I have visited a workshop that restores and builds wooden plate cameras. Its customers expose 165 × 216 mm plates and want a new lens of the traditional kind: a brass barrel lens with an adjustable aperture, but no shutter and no focusing mount. They focus with the bellows and expose with a cap or a shutter on the camera. They would take 1,000 a year.

What they need:
- Focal length 205 mm within 2%, because the focusing scales on the cameras are cut for it.
- Aperture from f/8 to f/45, close to round throughout, with the usual full stops marked and readable from the front. It is set by feel, with cold hands, in wind.
- The whole plate covered sharply from f/16 down.
- It screws into the flange already on the camera, M45 × 0.75 with a flat front face, and seats square and lightproof. The rear takes their M39 × 0.5 filters.
- The camera folds over the lens. Without a filter, it may stand 38 mm ahead of the flange face and 7 mm behind it, and be 55 mm across.
- No more than 230 g, as the front standard is light.
- The aperture control turns with 0.02 to 0.10 N m and stays where it is put. People will force it against its ends: allow 2 N m.
- Outdoor use from -10 to +40 °C, in dust and damp air but not rain.
- The glass can be taken out for cleaning and put back.

This is a premium product. Accuracy and feel come before price, but the customer will not pay for show.

We have our own lathes, mills, presses, sheet-metal work and toolroom. Outside we can call on foundries, moulders, laser cutters, spring makers, platers, optical houses and fastener stockists.

**Design reasoning**

## What the plate and the flange demand

The plate's half diagonal is 136 mm, so at 205 mm the lens must cover atan(136/205) = 33.5° each side of the axis. At f/8 the entrance pupil is 25.6 mm. The flange thread limits everything that passes through it to about 44 mm, while the part in front may grow to 55 mm.

The worst load is a hand forcing the aperture control against its end. At the barrel's surface, 2 N m / 22 mm = 91 N.

## Choices that shape the lens

| Question | Chosen | Rejected, and why |
|---|---|---|
| Glass | two cemented groups, five glasses | Four air-spaced glasses have eight uncoated surfaces. At about 5.6% lost on each, 63% of the light passes; with four surfaces, 79%. |
| Aperture | iris of twelve blades | Loose stop plates get dropped by cold hands. A turning disc needs its pivot about 13.5 mm off the axis and a radius of 26 mm, so it reaches 39.5 mm from the axis; 27.5 mm is allowed. |
| Holding the glass | threaded rings | A lip rolled over the glass cannot be reopened for cleaning, and free-cutting brass tends to crack when rolled. |
| Iris drag | wave washer, dry | Grease and a close fit change with cold and wear, and grease creeps on to the blades. |

## Two glass groups round a small gap

A doublet in front corrects spherical aberration. A triplet behind gives most of the power and flattens the field. Both are hollow toward the iris, with 16.45 mm of air between them. The calculated focal length is 205.4 mm.

Each group bears with its polished outer face on a turned edge of 28.5 mm. Its 30.95 mm rim lies in a 31 mm bore, so it can sit at most 0.025 mm off centre. At -10 °C the bore closes on the glass by about 12 × 10⁻⁶ × 31 × 30 = 0.01 mm, so play remains.

The barrel's 33.4 mm between the cell shoulders sets the air gap. To keep the lens short, the rear cell's nose reaches through the iris's lock ring and into its washer. The overall length is 40 mm.

## Twelve leaves in a cup

Each blade is an arc 6 mm wide on a 14.5 mm radius, with a pin at each end. One pin turns in a fixed pivot ring; the other slides in a radial slot of the drive ring. Turning the drive ring 78° swings the blade 39°. The opening goes from 23 mm to 23 − 4 × 14.5 × sin 19.5° = 3.6 mm, about f/50.

With straight edges, six blades would put the corners of the opening 15% outside its inscribed circle; twelve put them 3.5% outside, and the curved edges improve on that.

The blades are 0.08 mm thick. Even eight on top of each other make 0.64 mm, in a room 1 mm high. The drive ring runs on a step above this room, so the blades do not carry the washer's force.

The pivot ring is a cup that holds the whole iris. It can be built and tried on the bench, then slipped into the barrel. A small screw in the barrel's ledge lines it up, and the lock ring clamps its wall.

## Turning it, and stopping a strong hand

A knurled ring runs on the barrel with 0.08 mm of diametral play. Two opposite screws, tight in the drive ring, pass through slots in the barrel into holes in the knurled ring. Their plain 2.2 mm heads carry the motion, keep the ring in place and stop against the slot ends.

If one head takes all 91 N, its shear is 91 / 3.8 = 24 MPa. The heads end 1.6 mm below the knurl, which keeps their lever short: bending, over the 2.2 mm between the middles of their hold in the ring and of the barrel wall, is 91 × 2.2 / 1.05 = 190 MPa. The head, of alloy steel at about 30 HRC, breaks only at about 950 MPa, so it holds; the 1.1 mm neck below it relies on its cone staying tight in the drive ring. If the cone lifted, the neck would see 91 × 2.2 / 0.13, about 1,500 MPa, and break, so a tightening torque that keeps it seated must be worked out before release.

The washer is estimated to press with 4.4 N. On two dry faces at 18 mm radius, with friction 0.35, the drag is 2 × 4.4 × 0.35 × 0.018 = 0.055 N m. The washer is squeezed by 1.4 mm, so an error of 0.1 mm changes its force by only about 7%.

The ring is 5.4 mm wide over slots of 2.5 mm, so it covers them by about 1.4 mm on each side, its broken edges taken off.

It is 52 mm across, so that its front flank has room for numbers 1.5 mm high outside the ticks; at 49 mm it would hold the ticks alone. The index is the bright head of a screw in the barrel, 0.8 mm proud and just ahead of the ring, with its slot along the barrel as a sighting notch. A line on the barrel's side would show only at a slant.

## Materials and processes at 1,000 a year

Only the 12,000 blades pay for a die. Nearly everything else is lathe work.

| Piece | Material | Process and what it asks |
|---|---|---|
| Barrel | brass C360 | turned from tube in two chuckings, slots sawn between drilled ends, collar notches milled; thread reliefs, round slot ends |
| Front and rear cells | brass C360 | turned from tube; open steps for a boring bar |
| Two glass rings | brass C360 | turned, threaded, notched for a key; chamfered starts |
| Lock ring | aluminium 6061 | turned, threaded, notched for a key, anodised black; chamfered start |
| Pivot ring | aluminium 6061 | turned, anodised black; holes, gaps and keyway cut in one holding |
| Drive ring | brass C360 | turned, slots milled, rim tapped in a jig |
| Iris ring | aluminium 6061 | turned, straight knurl, drilled, anodised black, then engraved, so that the scale shows bright |
| Blades, 12 | spring steel | pierced and blanked; round ends, no bends |
| Blade pins, 24 | brass C260 | turned and riveted; lead-free, so the spigot spreads |
| Drive screws, 2 | 42CrMo4 | turned from bar, slot sawn; neck behind the thread |
| Wave washer | spring steel | laser cut from hard strip, rolled to a bow |

All the brass and steel pieces in the table are blackened, those inside against stray light. Bought parts are the cemented doublet and triplet, and two stainless M1.4 screws, 3 and 2 mm long.

## Putting it together

1. Fit the alignment screw in the barrel's ledge from the front.
2. Rivet two pins into each blade.
3. Lay the blades in the pivot ring, flexing the last under the first. Add the drive ring, try the iris, and lay in the washer. All this stays dry.
4. Slip the unit into the barrel from the rear and tighten the lock ring.
5. Slide the greased iris ring on from the front and fit both drive screws. Then fit the index screw with thread lock, turned back by up to half a turn until its slot lies along the barrel.
6. Load each glass group from the inner side of its cell and screw in its ring.
7. Screw in both cells and test on a collimator.

## Against the brief

| Target | Verdict |
|---|---|
| 205 mm ± 2% | 205.4 mm calculated; to be tested |
| f/8 to f/45, near round | met by geometry: about f/8 to f/50, corners less than 3.5% outside the inscribed circle |
| Stops marked, read from the front | marked: six ticks with their 1.5 mm numbers on the front flank, against a raised index; how well they read is to be tested |
| Set by feel, with cold hands | not shown: the knurled ring stands 4 mm proud of the barrel, but only its ends can be felt; to be tried with cold hands, and clicks added if the stops between are missed |
| Whole plate from f/16 | a central ray at 33.5° is calculated to clear both cells; how much of the f/16 beam around it does so is to be worked out, and sharpness to be tested |
| Flange M45 × 0.75 | thread met: 4.5 turns, chamfered ends included; the shoulder overlaps the flange by only 0.65 mm, so square seating is to be tested, and the collar widened if it rocks |
| Rear filter M39 × 0.5 | met: thread 2.6 mm deep in the rear cell, glass 4.6 mm inside its rim |
| 38 mm ahead, 7 mm behind, 55 mm across | met: 34.0, 6.0 and 52.0 mm |
| 230 g | met: 224 g, of which the glass is 44 g |
| 0.02 to 0.10 N m, stays set | about 0.055 N m estimated, without the drag of the outer ring's grease in the cold; to be tested |
| 2 N m at the ends | screw heads hold by calculation, at 190 of about 950 MPa; their tightening is to be worked out, then cone seats and necks to be tested |
| -10 to +40 °C, dust, damp | glass keeps its play; feel, wear and rust on the thin steel blades to be tested |
| Lightproof | slots covered, shoulder on the flange; to be tested |
| Glass removable | threaded, notched rings release both groups; the rear cell's plain 0.9 mm rim gives little grip, so its removal is to be tested, and key notches cut in it if fingers slip |
| Price | not costed; to be worked out for 1,000 a year |

Weak spots, none yet agreed with the workshop; the forced ring must be tested before release:
- **Mass.** Only 6 g are in hand. In brass, the iris ring would add 14 g, the pivot ring 10 g and the lock ring 6 g, so all three are of anodised aluminium. The drive ring stays brass, for the threads of its screws; how it wears on the pivot ring's anodised step is to be tested.
- **Focus at f/8.** Some spherical aberration remains. Focus is estimated to move 1.2 mm between f/8 and f/22, so critical work must be focused at the working stop. The workshop is to be asked whether its customers can do so; if not, the doublet must be recalculated.
- **Crowded scale.** The f/32 and f/45 ticks are only 2.6 mm apart, and their numbers 0.5 mm. The index stands about 3 mm ahead of the ticks, so it must be read straight from the front. If that proves too hard, the index must move closer to the ring, on a shorter screw.
- **Forcing the ring.** In one direction, 2 N m against the stop may unscrew from its flange a lens tightened by hand. The collar therefore has four notches for a hook key, ending 0.8 mm short of its seat on the flange, so that the lens can be tightened harder than that. At 3 N m the key presses on a notch with 3 / 0.023 = 130 N, about 100 MPa on 0.9 × 1.5 mm, which the brass bears, as even soft C360 yields only at about 124 MPa. Whether 3 N m is enough, and whether the camera's flange stands it, is to be tested.
- **Front glass.** It lies only 1.1 mm behind the rim, so the front thread suits a cap better than a flat filter.

design.py (build123d, millimetres) builds the pieces and their assembly, and ends with product, the parts list, where each made piece names the folder of its shop programs. Its other words: bodies: what moves as one, the first standing still; joins: how the copies of a body hold; joints: a tree, each at 0 in the pose drawn; holds_by: the pair that keeps a setting, or hand, or load; flexible: thin and springy; stops: copies that meet at the end of a range; loops: pins that close a linkage; order: each copy with the way it comes from, and how far; show: about six seconds of the product at work; set: formed after fitting; bends: pressed aside as the other moves; yearly: how many are made in a year; spec: the ratings, loads, sizes and flows of such a product.

FILE: design.py
"""Brass barrel lens, 205 mm f/8, with an iris of twelve blades."""
import math

from build123d import *


LENGTH = 40
TUBE_D = 44  # bore of the iris ring
RUN = 0.08  # play of the running fits, taken off the shaft; the iris ring is greased, all inside runs dry
EDGE = 0.15  # broken edges
LEAD = 0.3  # chamfer where a thread or a fit begins
FINE = 0.5  # pitch of the fine threads
RELIEF_W = 0.9  # groove at the end of a thread
RELIEF_IN, RELIEF_OUT = 0.3, 0.8  # its diameter: over an inside thread, under an outside one

# Cells; z runs inward from the mouth
BARREL_D = TUBE_D - RUN
BAND_H = 5.7  # front cell, flush with the barrel
RIM_D, RIM_H = 43.2, 0.9  # rear cell
CELL_THREAD, SPIGOT_L = 42, 4.2  # M42 x 0.5
NOSE_D = 34
MOUTH_THREAD, MOUTH_D, MOUTH_ROOT = 39, 38.5, 39.05  # filter thread M39 x 0.5, 6H
MOUTH_LEAD, MOUTH_DEEP = 0.4, 3.5
CONE_D, STEP_W, STEP_H = 37.6, 0.2, 0.08  # grooved cone against stray light
LIP_D = 29.4
CLEAR_D, CLEAR_H = 28.5, 0.4  # the glass bears at its clear diameter
SEAT_EASE = 0.05  # the seat falls away from the edge of the glass
NICKS, NICK_D, NICK_DEEP = 236, BARREL_D - EDGE, 0.5  # milled edge of the front cell
V_SLOPE = math.tan(math.radians(30))  # flank of threads, nicks and engraved lines

# Glass, f = 205: radii and centre thicknesses from the outer face inward; the films of cement are left out
# The doublet's cemented face corrects spherical aberration, the triplet's two flatten the field.
# Before each group its cell has a cone of so many steps, and at these depths a lip and the seat
DOUBLET = dict(radii=(31.5, 17, 33.7), thick=(1.5, 7.9), steps=4, lip=3.9, seat=4.5)  # SF2, LF5: indices 1.648, 1.581
TRIPLET = dict(radii=(59.2, -80, 35, 53), thick=(4.6, 1.2, 2.7), steps=16, lip=5.3, seat=6.3)  # SK16, K10, SK16: 1.620, 1.501, 1.620
GLASS_BORE, GLASS_PLAY = 31, 0.05
HOLLOW_D = 28  # the inner face is ground flat outside this
GLASS_PROUD = 0.8  # out of its bore, so that the ring bears on the glass alone

# Threaded rings
GLASS_THREAD, RING_H = 32, 2.2  # M32 x 0.5
LOCK_THREAD, LOCK_BORE, LOCK_H = 41, 35.5, 3  # M41 x 0.5
NOTCH_W, NOTCH_DEEP = 1.5, 0.6  # two notches for a key

BLADES, OPEN_D = 12, 23
TRAVEL, SWING = 78, 39  # degrees: of the iris ring, and of a blade
BLADE_W, BLADE_T, BLADE_SPAN = 6, 0.08, 140  # span in degrees from pin to pin
BLADE_TILT = 1.5  # the blades lie on each other like roof tiles, and bow to do so; here each is flat and tilted
PIN_R = (OPEN_D + BLADE_W) / 2
PIN_HOLE, PIN_PLAY, PIN_L = 1.5, 0.1, 1.5
PIN_D = PIN_HOLE - PIN_PLAY
BLADE_HOLE, SPIGOT_D = 0.95, 0.9  # the pin's spigot swells to fill the hole
RIVET_D, RIVET_H, RIVET_RIM = 1.6, 0.08, 0.02  # the spigot's end as set: low and bevelled, for the next blade to pass
WINDOW_D = 23.4  # through pivot ring and drive ring
PIVOT_SEAT, SLIP, PIVOT_FLOOR = 40, 0.04, 1.5  # a cup that holds the whole iris and slips into the barrel
ROOM_D, ROOM_H = 36, 1  # for the blades
GAP_W, GAP_Z = 4, 3.3  # two gaps in the cup's wall, in which the drive screws travel
KEY_R, KEYWAY_W = 19.2, 1.5  # the tip of a screw in the barrel's ledge lines the cup up with the stops and the index
KEY_THREAD, KEY_PITCH, KEY_L = 1.4, 0.3, 3  # M1.4 x 3
KEY_HEAD, KEY_HIGH, KEY_SLOT, KEY_DEEP = 2, 0.8, 0.35, 0.4  # its slotted head
DRIVE_BORE, DRIVE_H, DRIVE_FLOOR, CUP_D = 38, 3.8, 1.3, 31.8
DRIVE_D = DRIVE_BORE - RUN
DRIVE_SLOT_R = PIN_R + 0.4  # centre of a slot's round end
DRIVE_SCREW_Z = 2.2
WAVE_OD, WAVE_ID, WAVE_T = 37.7, 34.9, 0.5
WAVE_H, WAVE_FREE = 1.1, 2.5  # fitted and free: 4.4 N, a dry drag of 0.055 N m

# Iris ring and its screws
GRIP_D, GRIP_W, GRIP_ROUND = 52, 2.9, 0.4
FOOT_D, FOOT_W = 44.6, 5.4  # where the flanks end on the barrel
TEETH, CREST_D, TOOTH_DEEP = 270, GRIP_D - 0.02, 0.25  # straight knurl
END_PLAY = 0.1  # between the ring and the barrel's shoulder
F_STOPS = (8, 11, 16, 22, 32, 45)
TICK_DEEP, TICK_FROM, TICK_TO = 0.2, 22.6, 23.6
FIGURE_R, FIGURE_W, FIGURE_H, FIGURE_GAP = 24, 0.7, 1.5, 0.6  # numbers outside the ticks
FIGURES = {  # each cut in one run, on a grid 1 wide and 2 high
    "1": ((0.5, 0), (0.5, 2)),
    "2": ((0, 2), (1, 2), (1, 1), (0, 1), (0, 0), (1, 0)),
    "3": ((0, 2), (1, 2), (0.4, 1.2), (1, 0.8), (1, 0), (0, 0)),
    "4": ((1, 0.6), (0, 0.6), (0.7, 2), (0.7, 0)),
    "5": ((1, 2), (0, 2), (0, 1), (1, 1), (1, 0), (0, 0)),
    "6": ((1, 2), (0, 2), (0, 0), (1, 0), (1, 1), (0, 1)),
    "8": ((0, 0), (1, 0), (1, 0.7), (0, 1.3), (0, 2), (1, 2), (1, 1.3), (0, 0.7), (0, 0)),
}
SCREWS = 2  # the second lies opposite, so that the ring can't cock
SCREW_D, SCREW_HOLE, SCREW_L = 2.2, 2.3, 5.4  # a long plain head, sunk in the iris ring to keep its lever short
SCREW_THREAD, SCREW_PITCH, SCREW_THREAD_L = 1.6, 0.35, 3.1  # M1.6 in the drive ring
NECK_D, NECK_W = 1.1, 0.9  # behind the thread, so that the head's cone seats in its countersink
KERF_W, KERF_DEEP = 0.4, 0.6  # as wide as the thinnest saw
SCREW_AT, KERF_LEAN = -78.5, 20  # degrees: round the barrel, and the slot from upright

# Barrel; z runs from its front end
BARREL_L = LENGTH - BAND_H - RIM_H
BACK_D, COVE = 44.5, 0.8  # behind the iris ring, which runs against the step
UNDERCUT_D, UNDERCUT_W = 43.6, 0.5  # keeps that step's corner clear
COLLAR_D, COLLAR_Z, COLLAR_H = 46.6, 26, 2.3  # seats on the camera's flange
HOOKS, HOOK_W, HOOK_DEEP, HOOK_H = 4, 2.5, 0.9, 1.5  # notches for a hook key, ending short of that seat
MOUNT_THREAD, MOUNT_PITCH = 45, 0.75  # M45 x 0.75 of the camera's flange
MOUNT_D, MOUNT_ROOT = 44.9, 43.95  # 6g: pitch diameter 44.44
MOUNT_RELIEF_D, MOUNT_LEAD = 43.6, 0.3
TIP_D, TIP_H = 43.7, 0.8  # leads the thread into the flange
SOCKET_L, THROAT_D, LEDGE_D, LEDGE_H = 6, 41, 35.5, 2
SLOT_Z, SLOT_W = 15.1, 2.5  # middle of the iris ring; slots for the drive screws
SLOT_END = TRAVEL / 2 - math.degrees((SLOT_W - SCREW_D) / BARREL_D)  # centre of a slot's round end
INDEX_Z, INDEX_L, INDEX_DEEP = 9.4, 2, 2.8  # the scale's index is the head of an M1.4 x 2 screw; its hole ends in the ledge
LOCK_GAP = 0.3  # under the lock ring, which so clamps the cup alone
SHOULDER_Z = SLOT_Z + FOOT_W / 2 + END_PLAY
COLLAR_TOP = COLLAR_Z + COLLAR_H
MOUNT_Z, MOUNT_TOP = COLLAR_TOP + RELIEF_W, BARREL_L - TIP_H
DRIVE_Z = SLOT_Z - DRIVE_SCREW_Z
PIVOT_Z = DRIVE_Z - ROOM_H - PIVOT_FLOOR
LOCK_Z = DRIVE_Z + DRIVE_H + WAVE_H
STEP_Z = LOCK_Z - LOCK_GAP
PIVOT_H = LOCK_Z - PIVOT_Z
SIDES = [360 * k / SCREWS for k in range(SCREWS)]


def polar(r, degrees):
    return r * math.cos(math.radians(degrees)), r * math.sin(math.radians(degrees))


def sag(radius, d):
    """Depth of a spherical face at the diameter d."""
    return radius - math.copysign(math.sqrt(radius**2 - d**2 / 4), radius)


def glass_back(group):
    """Depth in its cell of a group's flat back."""
    return group["seat"] - sag(group["radii"][0], CLEAR_D) + sum(group["thick"]) + sag(group["radii"][-1], HOLLOW_D)


def stop_angle(f_stop):
    """How far the iris ring is turned for an f-number, from the ring's first tick."""
    swing = 2 * math.degrees(math.asin(OPEN_D * (1 - F_STOPS[0] / f_stop) / (4 * PIN_R)))
    x, y = polar(2 * polar(PIN_R, BLADE_SPAN / 2)[1], 90 + BLADE_SPAN / 2 + swing)
    return math.degrees(math.atan2(y, PIN_R + x)) % 360 - BLADE_SPAN


def land(d, z0, z1, start=0, end=0):
    """(diameter, z) points of a turned cylinder with a chamfer at either end; a bore's chamfers are negative."""
    return [(d - 2 * start, z0)] * bool(start) + [(d, z0 + abs(start)), (d, z1 - abs(end))] + [(d - 2 * end, z1)] * bool(end)


def section(outside, inside):
    """Half section of a turned piece between its two outlines."""
    with BuildSketch(Plane.XZ) as half:
        Polygon(*[(d / 2, z) for d, z in outside + inside[::-1]], align=None)
    return half.sketch


def thread_groove(crest_d, root_d, pitch, bottom, top):
    """The turns of a right-hand 60 degree groove, from top down to bottom or just past it."""
    mouth = crest_d / 2 + math.copysign(pitch / 20, crest_d - root_d)
    flat, half = pitch / 16, pitch / 16 + abs(mouth - root_d / 2) * V_SLOPE
    with BuildPart(mode=Mode.PRIVATE) as turn:
        with BuildSketch(Plane.XZ):
            Polygon((root_d / 2, -flat), (mouth, -half), (mouth, half), (root_d / 2, flat), align=None)
        sweep(path=Edge.make_helix(pitch, pitch, root_d / 2), is_frenet=True)
    return [Pos(0, 0, top - pitch * (k + 1)) * turn.part for k in range(math.ceil((top - bottom) / pitch))]


def v_line(start, end, out):
    """An engraved line between two points of a face; out points away from the metal."""
    way = Vector(end) - Vector(start)
    with BuildPart(mode=Mode.PRIVATE) as line:
        with BuildSketch(Plane(start, x_dir=out, z_dir=way - Vector(out) * way.dot(Vector(out)))):
            Polygon((-TICK_DEEP, 0), (TICK_DEEP, -2 * TICK_DEEP * V_SLOPE), (TICK_DEEP, 2 * TICK_DEEP * V_SLOPE), align=None)
        extrude(amount=way.length, dir=way.normalized())
    return line.part


BARREL_OUTSIDE = (
    land(BARREL_D, 0, SHOULDER_Z - UNDERCUT_W, EDGE / 2)
    + land(UNDERCUT_D, SHOULDER_Z - UNDERCUT_W, SHOULDER_Z)
    + land(BACK_D, SHOULDER_Z, COLLAR_Z)
    + land(COLLAR_D, COLLAR_Z, COLLAR_TOP, EDGE, EDGE)
    + land(MOUNT_RELIEF_D, COLLAR_TOP, MOUNT_Z)
    + land(MOUNT_D, MOUNT_Z, MOUNT_TOP, MOUNT_LEAD, (MOUNT_D - TIP_D) / 2)
    + land(TIP_D, MOUNT_TOP, BARREL_L, 0, EDGE)[1:]
)
BARREL_INSIDE = (
    land(CELL_THREAD, 0, SOCKET_L - RELIEF_W, -EDGE)
    + land(CELL_THREAD + RELIEF_IN, SOCKET_L - RELIEF_W, SOCKET_L)
    + land(THROAT_D, SOCKET_L, PIVOT_Z - LEDGE_H)
    + land(LEDGE_D, PIVOT_Z - LEDGE_H, PIVOT_Z)
    + land(PIVOT_SEAT, PIVOT_Z, STEP_Z, 0, -LEAD)
    + land(LOCK_THREAD + RELIEF_IN, STEP_Z, STEP_Z + RELIEF_W)
    + land(LOCK_THREAD, STEP_Z + RELIEF_W, BARREL_L - SOCKET_L, 0, -LEAD)
    + land(CELL_THREAD + RELIEF_IN, BARREL_L - SOCKET_L, BARREL_L - SOCKET_L + RELIEF_W)
    + land(CELL_THREAD, BARREL_L - SOCKET_L + RELIEF_W, BARREL_L, 0, -EDGE)
)


def make_barrel():
    with BuildPart() as barrel:
        revolve(section(BARREL_OUTSIDE, BARREL_INSIDE), Axis.Z)
        fillet(barrel.edges().filter_by_position(Axis.Z, COLLAR_Z - EDGE / 2, COLLAR_Z + EDGE / 4).filter_by(GeomType.CIRCLE).sort_by(SortBy.RADIUS)[0], COVE)
        for turn in thread_groove(MOUNT_D, MOUNT_ROOT, MOUNT_PITCH, MOUNT_Z, BARREL_L):
            add(turn, mode=Mode.SUBTRACT)
        for side in SIDES:  # slots for the drive screws, whose round ends are the stops
            with Locations((0, 0, SLOT_Z)):
                Cylinder(TUBE_D, SLOT_W, 2 * SLOT_END, rotation=(0, 0, side - SLOT_END), align=(Align.NONE, Align.NONE, Align.CENTER), mode=Mode.SUBTRACT)
            with Locations(*[Pos(0, 0, SLOT_Z) * Rot(0, 0, side + end) * Plane.YZ.offset(BARREL_D / 2).location for end in (-SLOT_END, SLOT_END)]):
                Hole(SLOT_W / 2, BARREL_D - PIVOT_SEAT)
        with Locations((KEY_R, 0, PIVOT_Z)):
            Hole(KEY_THREAD / 2, LEDGE_H)
        with Locations(Pos(0, 0, INDEX_Z) * Rot(0, 0, 180) * Plane.YZ.offset(BARREL_D / 2).location):
            Hole(KEY_THREAD / 2, INDEX_DEEP)
        with Locations(*[Rot(0, 0, 360 * (k + 0.5) / HOOKS) * Pos(COLLAR_D / 2, 0, COLLAR_Z) for k in range(HOOKS)]):
            Box(2 * HOOK_DEEP, HOOK_W, 2 * HOOK_H, mode=Mode.SUBTRACT)
    return barrel.part


def make_key_screw(length=KEY_L):
    with BuildPart() as screw:
        Cylinder(KEY_HEAD / 2, KEY_HIGH, align=(Align.CENTER, Align.CENTER, Align.MIN))
        fillet(screw.edges().group_by(Axis.Z)[-1], KEY_HIGH * 0.35)
        with Locations((0, 0, KEY_HIGH)):
            Box(2 * KEY_HEAD, KEY_SLOT, 2 * KEY_DEEP, mode=Mode.SUBTRACT)
        Cylinder(KEY_THREAD / 2, length, align=(Align.CENTER, Align.CENTER, Align.MAX))
        chamfer(screw.edges().group_by(Axis.Z)[0], KEY_PITCH * 0.6)
    return screw.part


def cell_outside(rim_d, rim_h, group):
    return (
        land(rim_d, 0, rim_h, EDGE, EDGE / 2)
        + land(CELL_THREAD - RELIEF_OUT, rim_h, rim_h + RELIEF_W)
        + land(CELL_THREAD, rim_h + RELIEF_W, rim_h + SPIGOT_L, 0, LEAD)
        + land(NOSE_D, rim_h + SPIGOT_L, glass_back(group) + RING_H, 0, EDGE)
    )


def cell_mouth(group):
    """From the face down to the glass: filter thread, grooved cone, lip."""
    steps, count, clear_z = [], group["steps"], group["seat"] - CLEAR_H
    for k in range(count):
        steps += land(CONE_D - 2 * STEP_W * k, MOUTH_DEEP + STEP_H * k, MOUTH_DEEP + STEP_H * (k + 1))
    return (
        land(MOUTH_D, 0, MOUTH_DEEP - RELIEF_W, -MOUTH_LEAD)
        + land(MOUTH_THREAD + RELIEF_IN, MOUTH_DEEP - RELIEF_W, MOUTH_DEEP)
        + steps
        + [(CONE_D - 2 * STEP_W * count, MOUTH_DEEP + STEP_H * count)]
        + land(LIP_D, group["lip"], clear_z)
        + [(CLEAR_D, clear_z)]
    )


def cell_seat(group):
    """From the glass inward: a seat that touches it only at the inner edge, its bore, and the thread for the ring."""
    radius, step = group["radii"][0], glass_back(group) - GLASS_PROUD
    return (
        [(CLEAR_D, group["seat"])]
        + land(GLASS_BORE, group["seat"] + sag(radius, GLASS_BORE) - sag(radius, CLEAR_D) - SEAT_EASE, step)
        + land(GLASS_THREAD + RELIEF_IN, step, step + RELIEF_W)
        + land(GLASS_THREAD, step + RELIEF_W, glass_back(group) + RING_H, 0, -EDGE)
    )


def cell(rim_d, rim_h, group):
    with BuildPart(mode=Mode.PRIVATE) as body:
        revolve(section(cell_outside(rim_d, rim_h, group), cell_mouth(group) + cell_seat(group)), Axis.Z)
        for turn in thread_groove(MOUTH_D, MOUTH_ROOT, FINE, -FINE, MOUTH_DEEP - FINE):
            add(turn, mode=Mode.SUBTRACT)
    return body.part


def make_front_cell():
    with BuildPart() as front:
        add(cell(BARREL_D, BAND_H, DOUBLET))  # its mouth has the same filter thread as the rear one
        with PolarLocations(NICK_D / 2, NICKS):
            Cone(NICK_DEEP * V_SLOPE, 0, NICK_DEEP, align=(Align.CENTER, Align.CENTER, Align.MIN), mode=Mode.SUBTRACT)
    return front.part


def make_rear_cell():
    return cell(RIM_D, RIM_H, TRIPLET)


def make_glass(group, k):
    """Element k of a cemented group, counted from the outer face, as it lies in its cell."""
    edge = GLASS_BORE - GLASS_PLAY
    vertex = group["seat"] - sag(group["radii"][0], CLEAR_D) + sum(group["thick"][:k])
    inner_d = HOLLOW_D if k == len(group["thick"]) - 1 else edge
    with BuildPart() as glass:
        with BuildSketch(Plane.XZ):
            with BuildLine():
                outer = ThreePointArc(*[(d / 2, vertex + sag(group["radii"][k], d)) for d in (0, edge / 2, edge)])
                inner = ThreePointArc(*[(d / 2, vertex + group["thick"][k] + sag(group["radii"][k + 1], d)) for d in (0, inner_d / 2, inner_d)])
                Line(outer @ 0, inner @ 0)
                Polyline(outer @ 1, *[(edge / 2, (inner @ 1).Y)] * (inner_d < edge), inner @ 1)
            make_face()
        revolve(axis=Axis.Z)
    return glass.part


def ring_outlines(d, bore, height):
    return land(d, 0, height, LEAD, LEAD), land(bore, 0, height, -EDGE)


def threaded_ring(d, bore, height):
    with BuildPart() as ring:
        revolve(section(*ring_outlines(d, bore, height)), Axis.Z)
        with Locations((0, 0, height)):
            Box(d + NOTCH_W, NOTCH_W, 2 * NOTCH_DEEP, mode=Mode.SUBTRACT)
    return ring.part


def make_glass_ring():
    return threaded_ring(GLASS_THREAD, CLEAR_D, RING_H)


def make_lock_ring():
    return threaded_ring(LOCK_THREAD, LOCK_BORE, LOCK_H)


PIVOT_OUTSIDE = land(PIVOT_SEAT - SLIP, 0, PIVOT_H, LEAD, EDGE)
PIVOT_INSIDE = land(WINDOW_D, 0, PIVOT_FLOOR) + land(ROOM_D, PIVOT_FLOOR, PIVOT_FLOOR + ROOM_H) + land(DRIVE_BORE, PIVOT_FLOOR + ROOM_H, PIVOT_H, 0, -EDGE)
GAP_R = (PIVOT_SEAT + DRIVE_BORE) / 4
FIRST_HOLE = -TRAVEL / 2 - BLADE_SPAN  # degrees from the keyway


def make_pivot_ring():
    """The blades lie on its floor, the drive ring runs on the step above them, and the lock ring bears on its wall."""
    with BuildPart() as ring:
        revolve(section(PIVOT_OUTSIDE, PIVOT_INSIDE), Axis.Z)
        with PolarLocations(PIN_R, BLADES, FIRST_HOLE):
            Hole(PIN_HOLE / 2)
        with BuildSketch(Plane.XY.offset(GAP_Z)):
            for side in SIDES:
                SlotArc(CenterArc((0, 0), GAP_R, side - TRAVEL / 2, TRAVEL, mode=Mode.PRIVATE), GAP_W)
        extrude(amount=PIVOT_H, mode=Mode.SUBTRACT)
        with BuildSketch():
            with Locations((PIVOT_SEAT / 2, 0)):
                SlotCenterToCenter(PIVOT_SEAT - 2 * KEY_R, KEYWAY_W)
        extrude(amount=GAP_Z, mode=Mode.SUBTRACT)
    return ring.part


DRIVE_OUTSIDE = land(DRIVE_D, 0, DRIVE_H, EDGE, EDGE)
DRIVE_INSIDE = land(WINDOW_D, 0, DRIVE_FLOOR) + land(CUP_D, DRIVE_FLOOR, DRIVE_H, 0, -EDGE)


def make_drive_ring():
    with BuildPart() as ring:
        revolve(section(DRIVE_OUTSIDE, DRIVE_INSIDE), Axis.Z)
        with BuildSketch():
            with PolarLocations(WINDOW_D / 2, BLADES):
                SlotCenterToCenter(2 * DRIVE_SLOT_R - WINDOW_D, PIN_HOLE)
        extrude(amount=DRIVE_FLOOR, mode=Mode.SUBTRACT)
        with Locations(*[Pos(0, 0, DRIVE_SCREW_Z) * Rot(0, 0, side) * Plane.YZ.offset(DRIVE_D / 2).location for side in SIDES]):
            CounterSinkHole(SCREW_THREAD / 2, SCREW_D / 2, DRIVE_D / 2 - PIN_R, 90)
    return ring.part


def make_blade():
    with BuildPart() as blade:
        with BuildSketch():
            SlotArc(CenterArc((0, 0), PIN_R, -BLADE_SPAN / 2, BLADE_SPAN, mode=Mode.PRIVATE), BLADE_W)
            with Locations(polar(PIN_R, -BLADE_SPAN / 2), polar(PIN_R, BLADE_SPAN / 2)):
                Circle(BLADE_HOLE / 2, mode=Mode.SUBTRACT)
        extrude(amount=BLADE_T)
    return blade.part


PIN_BODY = land(PIN_D, BLADE_T, PIN_L, 0, EDGE)

def make_blade_pin():
    """As set: the blade lies at z = 0, between the pin's shoulder and the riveted end of its spigot."""
    outside = [(SPIGOT_D, -RIVET_H)] + land(RIVET_D, -RIVET_RIM, 0) + land(BLADE_HOLE, 0, BLADE_T) + PIN_BODY
    with BuildPart() as pin:
        revolve(section(outside, land(0, -RIVET_H, PIN_L)), Axis.Z)
    return pin.part


def bow_radius(height):
    """Inner radius of the wave washer at an overall height."""
    rise = height - WAVE_T
    return (WAVE_OD**2 / 4 + rise**2) / (2 * rise)


def make_wave_washer():
    """A flat ring rolled to a bow, which gives it two waves; at its fitted height."""
    radius = bow_radius(WAVE_H)
    with BuildPart() as washer:
        with BuildSketch():
            Circle(WAVE_OD / 2)
            Circle(WAVE_ID / 2, mode=Mode.SUBTRACT)
        extrude(amount=WAVE_FREE)
        with BuildSketch(Plane.XZ):
            with Locations((0, radius + WAVE_T)):
                Circle(radius + WAVE_T)
                Circle(radius, mode=Mode.SUBTRACT)
        extrude(amount=WAVE_OD, both=True, mode=Mode.INTERSECT)
    return washer.part


FLANK_SLOPE = (FOOT_W - GRIP_W) / (GRIP_D - FOOT_D)


def on_flank(r, across=0):
    """A point of the iris ring's front flank, on the x axis or a little beside it."""
    return r, across, -GRIP_W / 2 - (GRIP_D / 2 - r) * FLANK_SLOPE


def figures(number):
    """The engraved strokes of a number on the flank, its middle on the x axis and its top outward."""
    pitch = FIGURE_W + FIGURE_GAP
    left, strokes = (FIGURE_GAP - len(number) * pitch) / 2, []
    for k, digit in enumerate(number):
        points = [on_flank(FIGURE_R + y * FIGURE_H / 2, left + k * pitch + x * FIGURE_W) for x, y in FIGURES[digit]]
        strokes += [v_line(start, end, (0, 0, -1)) for start, end in zip(points, points[1:])]
    return strokes


TICK_ENDS = [on_flank(r) for r in (TICK_FROM, TICK_TO)]
TICK_ANGLES = [180 + TRAVEL / 2 - stop_angle(f) for f in F_STOPS]  # from the first screw
IRIS_INSIDE = land(TUBE_D, -FOOT_W / 2, FOOT_W / 2, -EDGE / 2, -EDGE / 2)


def make_iris_ring():
    """Its middle is at z = 0, the first screw on +x."""
    outside = [(FOOT_D, -FOOT_W / 2), (GRIP_D, -GRIP_W / 2), (GRIP_D, GRIP_W / 2), (FOOT_D, FOOT_W / 2)]
    with BuildPart() as ring:
        revolve(section(outside, IRIS_INSIDE), Axis.Z)
        fillet(ring.edges().filter_by(GeomType.CIRCLE).group_by(SortBy.RADIUS)[-1], GRIP_ROUND)
        with BuildSketch():
            Polygon(*[polar(CREST_D / 2 - TOOTH_DEEP * (k % 2), 180 * (k + 1) / TEETH) for k in range(2 * TEETH)], align=None)
        extrude(amount=FOOT_W, both=True, mode=Mode.INTERSECT)
        with Locations(*[Rot(0, 0, side) * Plane.YZ.offset(GRIP_D / 2).location for side in SIDES]):
            Hole(SCREW_HOLE / 2, GRIP_D - TUBE_D)
        add([Rot(0, 0, a) * v_line(*TICK_ENDS, (0, 0, -1)) for a in TICK_ANGLES], mode=Mode.SUBTRACT)
        for a, f_stop in zip(TICK_ANGLES, F_STOPS):
            add([Rot(0, 0, a) * stroke for stroke in figures(str(f_stop))], mode=Mode.SUBTRACT)
    return ring.part


CONE_Z = (SCREW_THREAD - SCREW_D) / 2
NECK_Z = CONE_Z - NECK_W

SCREW_OUTSIDE = (
    land(SCREW_THREAD, -SCREW_THREAD_L, NECK_Z, (SCREW_THREAD - NECK_D) / 2)
    + land(NECK_D, NECK_Z, CONE_Z)
    + land(SCREW_D, CONE_Z, SCREW_L, -CONE_Z)
)


def make_drive_screw():
    """It is tightened in the drive ring, whose rim is at z = 0. Its head stands through the barrel into the iris ring as a pin, and clamps neither."""
    with BuildPart() as screw:
        revolve(section(SCREW_OUTSIDE, land(0, -SCREW_THREAD_L, SCREW_L)), Axis.Z)
        with Locations((0, 0, SCREW_L)):
            Box(2 * SCREW_D, KERF_W, 2 * KERF_DEEP, mode=Mode.SUBTRACT)
    return screw.part


def on_barrel(z, degrees=SCREW_AT):
    return Pos(0, 0, BAND_H + z) * Rot(0, 0, degrees)


BARREL_AT = SCREW_AT + TRAVEL / 2
BLADE_Z = DRIVE_Z - ROOM_H / 2
SLOT_ANGLES = [SCREW_AT + 360 * k / BLADES for k in range(BLADES)]

if __name__ == "__main__":
    rear = Pos(0, 0, LENGTH) * Rot(180, 0, 0)
    leaves = [on_barrel(BLADE_Z, a - BLADE_SPAN / 2) * Rot(BLADE_TILT, 0, 0) * Pos(0, 0, -BLADE_T / 2) for a in SLOT_ANGLES]
    pin_places = [Pos(*polar(PIN_R, -BLADE_SPAN / 2), BLADE_T) * Rot(180, 0, 0), Pos(*polar(PIN_R, BLADE_SPAN / 2))]
    blade, pin, glass_ring, screw = make_blade(), make_blade_pin(), make_glass_ring(), make_drive_screw()
    assembly = Compound(children=[
        on_barrel(0, BARREL_AT) * make_barrel(),  # Barrel-1
        on_barrel(PIVOT_Z - LEDGE_H, BARREL_AT) * Pos(KEY_R, 0, 0) * Rot(180, 0, 0) * make_key_screw(),  # Key screw-1
        on_barrel(INDEX_Z, BARREL_AT + 180) * Pos(BARREL_D / 2, 0, 0) * Rot(0, 90, 0) * make_key_screw(INDEX_L),  # Index screw-1
        Location() * make_front_cell(),  # Front cell-1
        Location() * make_glass(DOUBLET, 0),  # Doublet outer glass-1
        Location() * make_glass(DOUBLET, 1),  # Doublet inner glass-1
        Pos(0, 0, glass_back(DOUBLET)) * glass_ring,  # Glass ring-1
        rear * make_rear_cell(),  # Rear cell-1
        rear * make_glass(TRIPLET, 0),  # Triplet outer glass-1
        rear * make_glass(TRIPLET, 1),  # Triplet middle glass-1
        rear * make_glass(TRIPLET, 2),  # Triplet inner glass-1
        rear * Pos(0, 0, glass_back(TRIPLET)) * glass_ring,  # Glass ring-2
        on_barrel(PIVOT_Z, BARREL_AT) * make_pivot_ring(),  # Pivot ring-1
        *[leaf * blade for leaf in leaves],  # Blade
        *[leaf * place * pin for place in pin_places for leaf in leaves],  # Blade pin
        on_barrel(DRIVE_Z) * make_drive_ring(),  # Drive ring-1
        on_barrel(DRIVE_Z + DRIVE_H) * make_wave_washer(),  # Wave washer-1
        on_barrel(LOCK_Z) * make_lock_ring(),  # Lock ring-1
        on_barrel(SLOT_Z) * make_iris_ring(),  # Iris ring-1
        *[on_barrel(SLOT_Z, SCREW_AT + side) * Pos(DRIVE_D / 2, 0, 0) * Rot(0, 90, 0) * Rot(0, 0, -KERF_LEAN) * screw for side in SIDES],  # Drive screw
    ])


def thread(male, d, z0, z1, pitch=FINE):
    return {"male": male, "d": d, "pitch": pitch, "from": [0, 0, z0], "to": [0, 0, z1]}


def brass(folder, *threads):
    return {"folder": folder, "material": "brass C360", "finish": "#382f2b blackened brass", "threads": list(threads)}


def aluminium(folder, *threads):
    return {"folder": folder, "material": "aluminium 6061", "finish": "#262424 black anodised aluminium", "threads": list(threads)}


def cell_threads(rim_h, group):
    back = glass_back(group)
    return thread(True, CELL_THREAD, rim_h + RELIEF_W, rim_h + SPIGOT_L), thread(False, GLASS_THREAD, back - GLASS_PROUD + RELIEF_W, back + RING_H)


def optic(name, grams):
    return {"bought": f"cemented {name} 31 mm of a 205 mm f/8 anastigmat, uncoated", "material": "glass", "finish": "clear glass", "grams": grams}


def radial_slot(slotted, pinned, r, degrees, z):
    return {"between": [slotted, pinned], "type": "slot", "at": [*polar(r, degrees), BAND_H + z], "axis": UP, "along": [*polar(1, degrees), 0]}


UP, DOWN = [0, 0, 1], [0, 0, -1]
LEAVES = range(1, BLADES + 1)
DOUBLET_COPIES = ["Doublet outer glass-1", "Doublet inner glass-1"]
TRIPLET_COPIES = ["Triplet outer glass-1", "Triplet middle glass-1", "Triplet inner glass-1"]

product = {
    "name": "Brass barrel lens 205 mm f/8 with iris",
    "yearly": 1000,
    "pieces": {
        "Barrel": brass(
            "barrel",
            thread(False, CELL_THREAD, 0, SOCKET_L - RELIEF_W),
            thread(False, LOCK_THREAD, STEP_Z + RELIEF_W, BARREL_L - SOCKET_L),
            thread(False, CELL_THREAD, BARREL_L - SOCKET_L + RELIEF_W, BARREL_L),
            {"male": False, "d": KEY_THREAD, "pitch": KEY_PITCH, "from": [KEY_R, 0, PIVOT_Z - LEDGE_H], "to": [KEY_R, 0, PIVOT_Z]},
            {"male": False, "d": KEY_THREAD, "pitch": KEY_PITCH, "from": [-BARREL_D / 2, 0, INDEX_Z], "to": [INDEX_L - BARREL_D / 2, 0, INDEX_Z]},
        ),
        "Front cell": brass("front_cell", *cell_threads(BAND_H, DOUBLET)),
        "Rear cell": brass("rear_cell", *cell_threads(RIM_H, TRIPLET)),
        "Glass ring": brass("glass_ring", thread(True, GLASS_THREAD, 0, RING_H)),
        "Lock ring": aluminium("lock_ring", thread(True, LOCK_THREAD, 0, LOCK_H)),
        "Pivot ring": aluminium("pivot_ring"),
        "Drive ring": brass("drive_ring", *[{"male": False, "d": SCREW_THREAD, "pitch": SCREW_PITCH, "from": [*polar(DRIVE_D / 2, side), DRIVE_SCREW_Z],
                                             "to": [*polar(CUP_D / 2, side), DRIVE_SCREW_Z]} for side in SIDES]),
        "Iris ring": aluminium("iris_ring"),
        "Drive screw": {"folder": "drive_screw", "material": "alloy steel 42CrMo4", "finish": "#463530 blackened steel",
                        "threads": [thread(True, SCREW_THREAD, -SCREW_THREAD_L, NECK_Z, SCREW_PITCH)]},
        "Key screw": {"bought": "spectacle screw M1.4 x 3, head 2, slotted, stainless", "material": "stainless steel 304", "finish": "stainless steel",
                      "grams": 0.05, "threads": [thread(True, KEY_THREAD, 0, -KEY_L, KEY_PITCH)]},
        "Index screw": {"bought": "spectacle screw M1.4 x 2, head 2, slotted, stainless", "material": "stainless steel 304", "finish": "stainless steel",
                        "grams": 0.04, "threads": [thread(True, KEY_THREAD, 0, -INDEX_L, KEY_PITCH)]},
        "Blade": {"folder": "blade", "material": "spring steel", "finish": "blackened steel", "flexible": True},
        "Blade pin": {"folder": "blade_pin", "material": "brass C260", "finish": "#382f2b blackened brass", "set": True},
        "Wave washer": {"folder": "wave_washer", "material": "spring steel", "finish": "blackened steel", "flexible": True},
        **{copy[:-2]: optic("doublet", grams) for copy, grams in zip(DOUBLET_COPIES, (11.1, 13))},
        **{copy[:-2]: optic("triplet", grams) for copy, grams in zip(TRIPLET_COPIES, (7.6, 7.1, 5.5))},
    },
    "bodies": {
        "barrel": ["Barrel-1"],
        "iris ring": ["Iris ring-1"],
        "drive ring": ["Drive ring-1", "Drive screw-1", "Drive screw-2"],
        **{f"blade {k}": [f"Blade-{k}", f"Blade pin-{k}", f"Blade pin-{k + BLADES}"] for k in LEAVES},
    },
    "joins": [[f"Blade pin-{k + side}", f"Blade-{k}", "stake"] for k in LEAVES for side in (0, BLADES)],
    "joints": [
        {"name": "drive", "type": "hinge", "on": "barrel", "moves": "drive ring", "at": [0, 0, BAND_H + SLOT_Z], "axis": UP, "range": [0, TRAVEL],
         "holds_by": ["Wave washer-1", "Drive ring-1"]},  # and so holds the iris ring and the blades
        {"name": "aperture", "type": "hinge", "on": "barrel", "moves": "iris ring", "at": [0, 0, BAND_H + SLOT_Z], "axis": UP, "range": [0, TRAVEL]},
        *[{"name": f"swing {k}", "type": "hinge", "on": "barrel", "moves": f"blade {k}", "at": [*polar(PIN_R, a - BLADE_SPAN), BAND_H + BLADE_Z - ROOM_H], "axis": UP,
           "range": [0, SWING]}
          for k, a in zip(LEAVES, SLOT_ANGLES)],
    ],
    "loops": [
        radial_slot("iris ring", "drive ring", (TUBE_D + DRIVE_D) / 4 + SCREW_L / 2, SCREW_AT, SLOT_Z),
        *[radial_slot("drive ring", f"blade {k}", PIN_R, a, BLADE_Z + ROOM_H) for k, a in zip(LEAVES, SLOT_ANGLES)],
    ],
    "bends": [[f"Blade-{k}", f"Blade-{k % BLADES + 1}"] for k in LEAVES],
    "stops": [{"joint": "drive", "at": end, "between": ["Drive screw-1", "Barrel-1"]} for end in (0, TRAVEL)],
    "order": [
        {"put": ["Barrel-1"]},
        {"put": ["Key screw-1"], "from": DOWN, "travel": 15},
        *[{"group": f"leaf {k}", "steps": [{"put": [f"Blade-{k}"]},
                                           {"put": [f"Blade pin-{k}"], "from": DOWN, "travel": 3},
                                           {"put": [f"Blade pin-{k + BLADES}"], "from": UP, "travel": 3}]} for k in LEAVES],
        {"group": "iris", "steps": [  # built and tried on the bench; the last leaves are flexed under the first
            {"put": ["Pivot ring-1"]},
            *[{"put": [f"@leaf {k}"], "from": UP, "travel": 10} for k in LEAVES],
            {"put": ["Drive ring-1"], "from": UP, "travel": 10},
            {"put": ["Wave washer-1"], "from": UP, "travel": 5}]},
        {"put": ["@iris"], "from": UP, "travel": 30},  # its keyway over the key screw's tip
        {"put": ["Lock ring-1"], "from": UP, "travel": 25},
        {"put": ["Iris ring-1"], "from": DOWN, "travel": 25},
        *[{"put": [f"Drive screw-{k}"], "from": [*polar(1, SCREW_AT + side), 0], "travel": 12} for k, side in enumerate(SIDES, 1)],
        {"put": ["Index screw-1"], "from": [*polar(1, BARREL_AT + 180), 0], "travel": 12},
        {"group": "front", "steps": [{"put": ["Front cell-1"]}, {"put": DOUBLET_COPIES, "from": UP, "travel": 18}, {"put": ["Glass ring-1"], "from": UP, "travel": 10}]},
        {"put": ["@front"], "from": DOWN, "travel": 15},
        {"group": "rear", "steps": [{"put": ["Rear cell-1"]}, {"put": TRIPLET_COPIES, "from": DOWN, "travel": 18}, {"put": ["Glass ring-2"], "from": DOWN, "travel": 10}]},
        {"put": ["@rear"], "from": UP, "travel": 20},
    ],
    "show": [
        {"move": {"drive": stop_angle(16)}, "seconds": 1.5},
        {"move": {"drive": TRAVEL}, "seconds": 2},
        {"move": {"drive": 0}, "seconds": 2.5},
    ],
    "spec": {
        "size": [GRIP_D, GRIP_D, LENGTH],
        "grams": 224,
        "mates": [["Barrel-1", f"M{MOUNT_THREAD}x{MOUNT_PITCH}"], ["Rear cell-1", f"M{MOUTH_THREAD}x{FINE}"]],
        "work": [{"drive": "aperture", "by": "finger", "out": "swing 1", "travel": SWING}],
        "loads": [{"joint": "aperture", "newton_metres": 2}],  # a hand's full force against a stop
    },
}
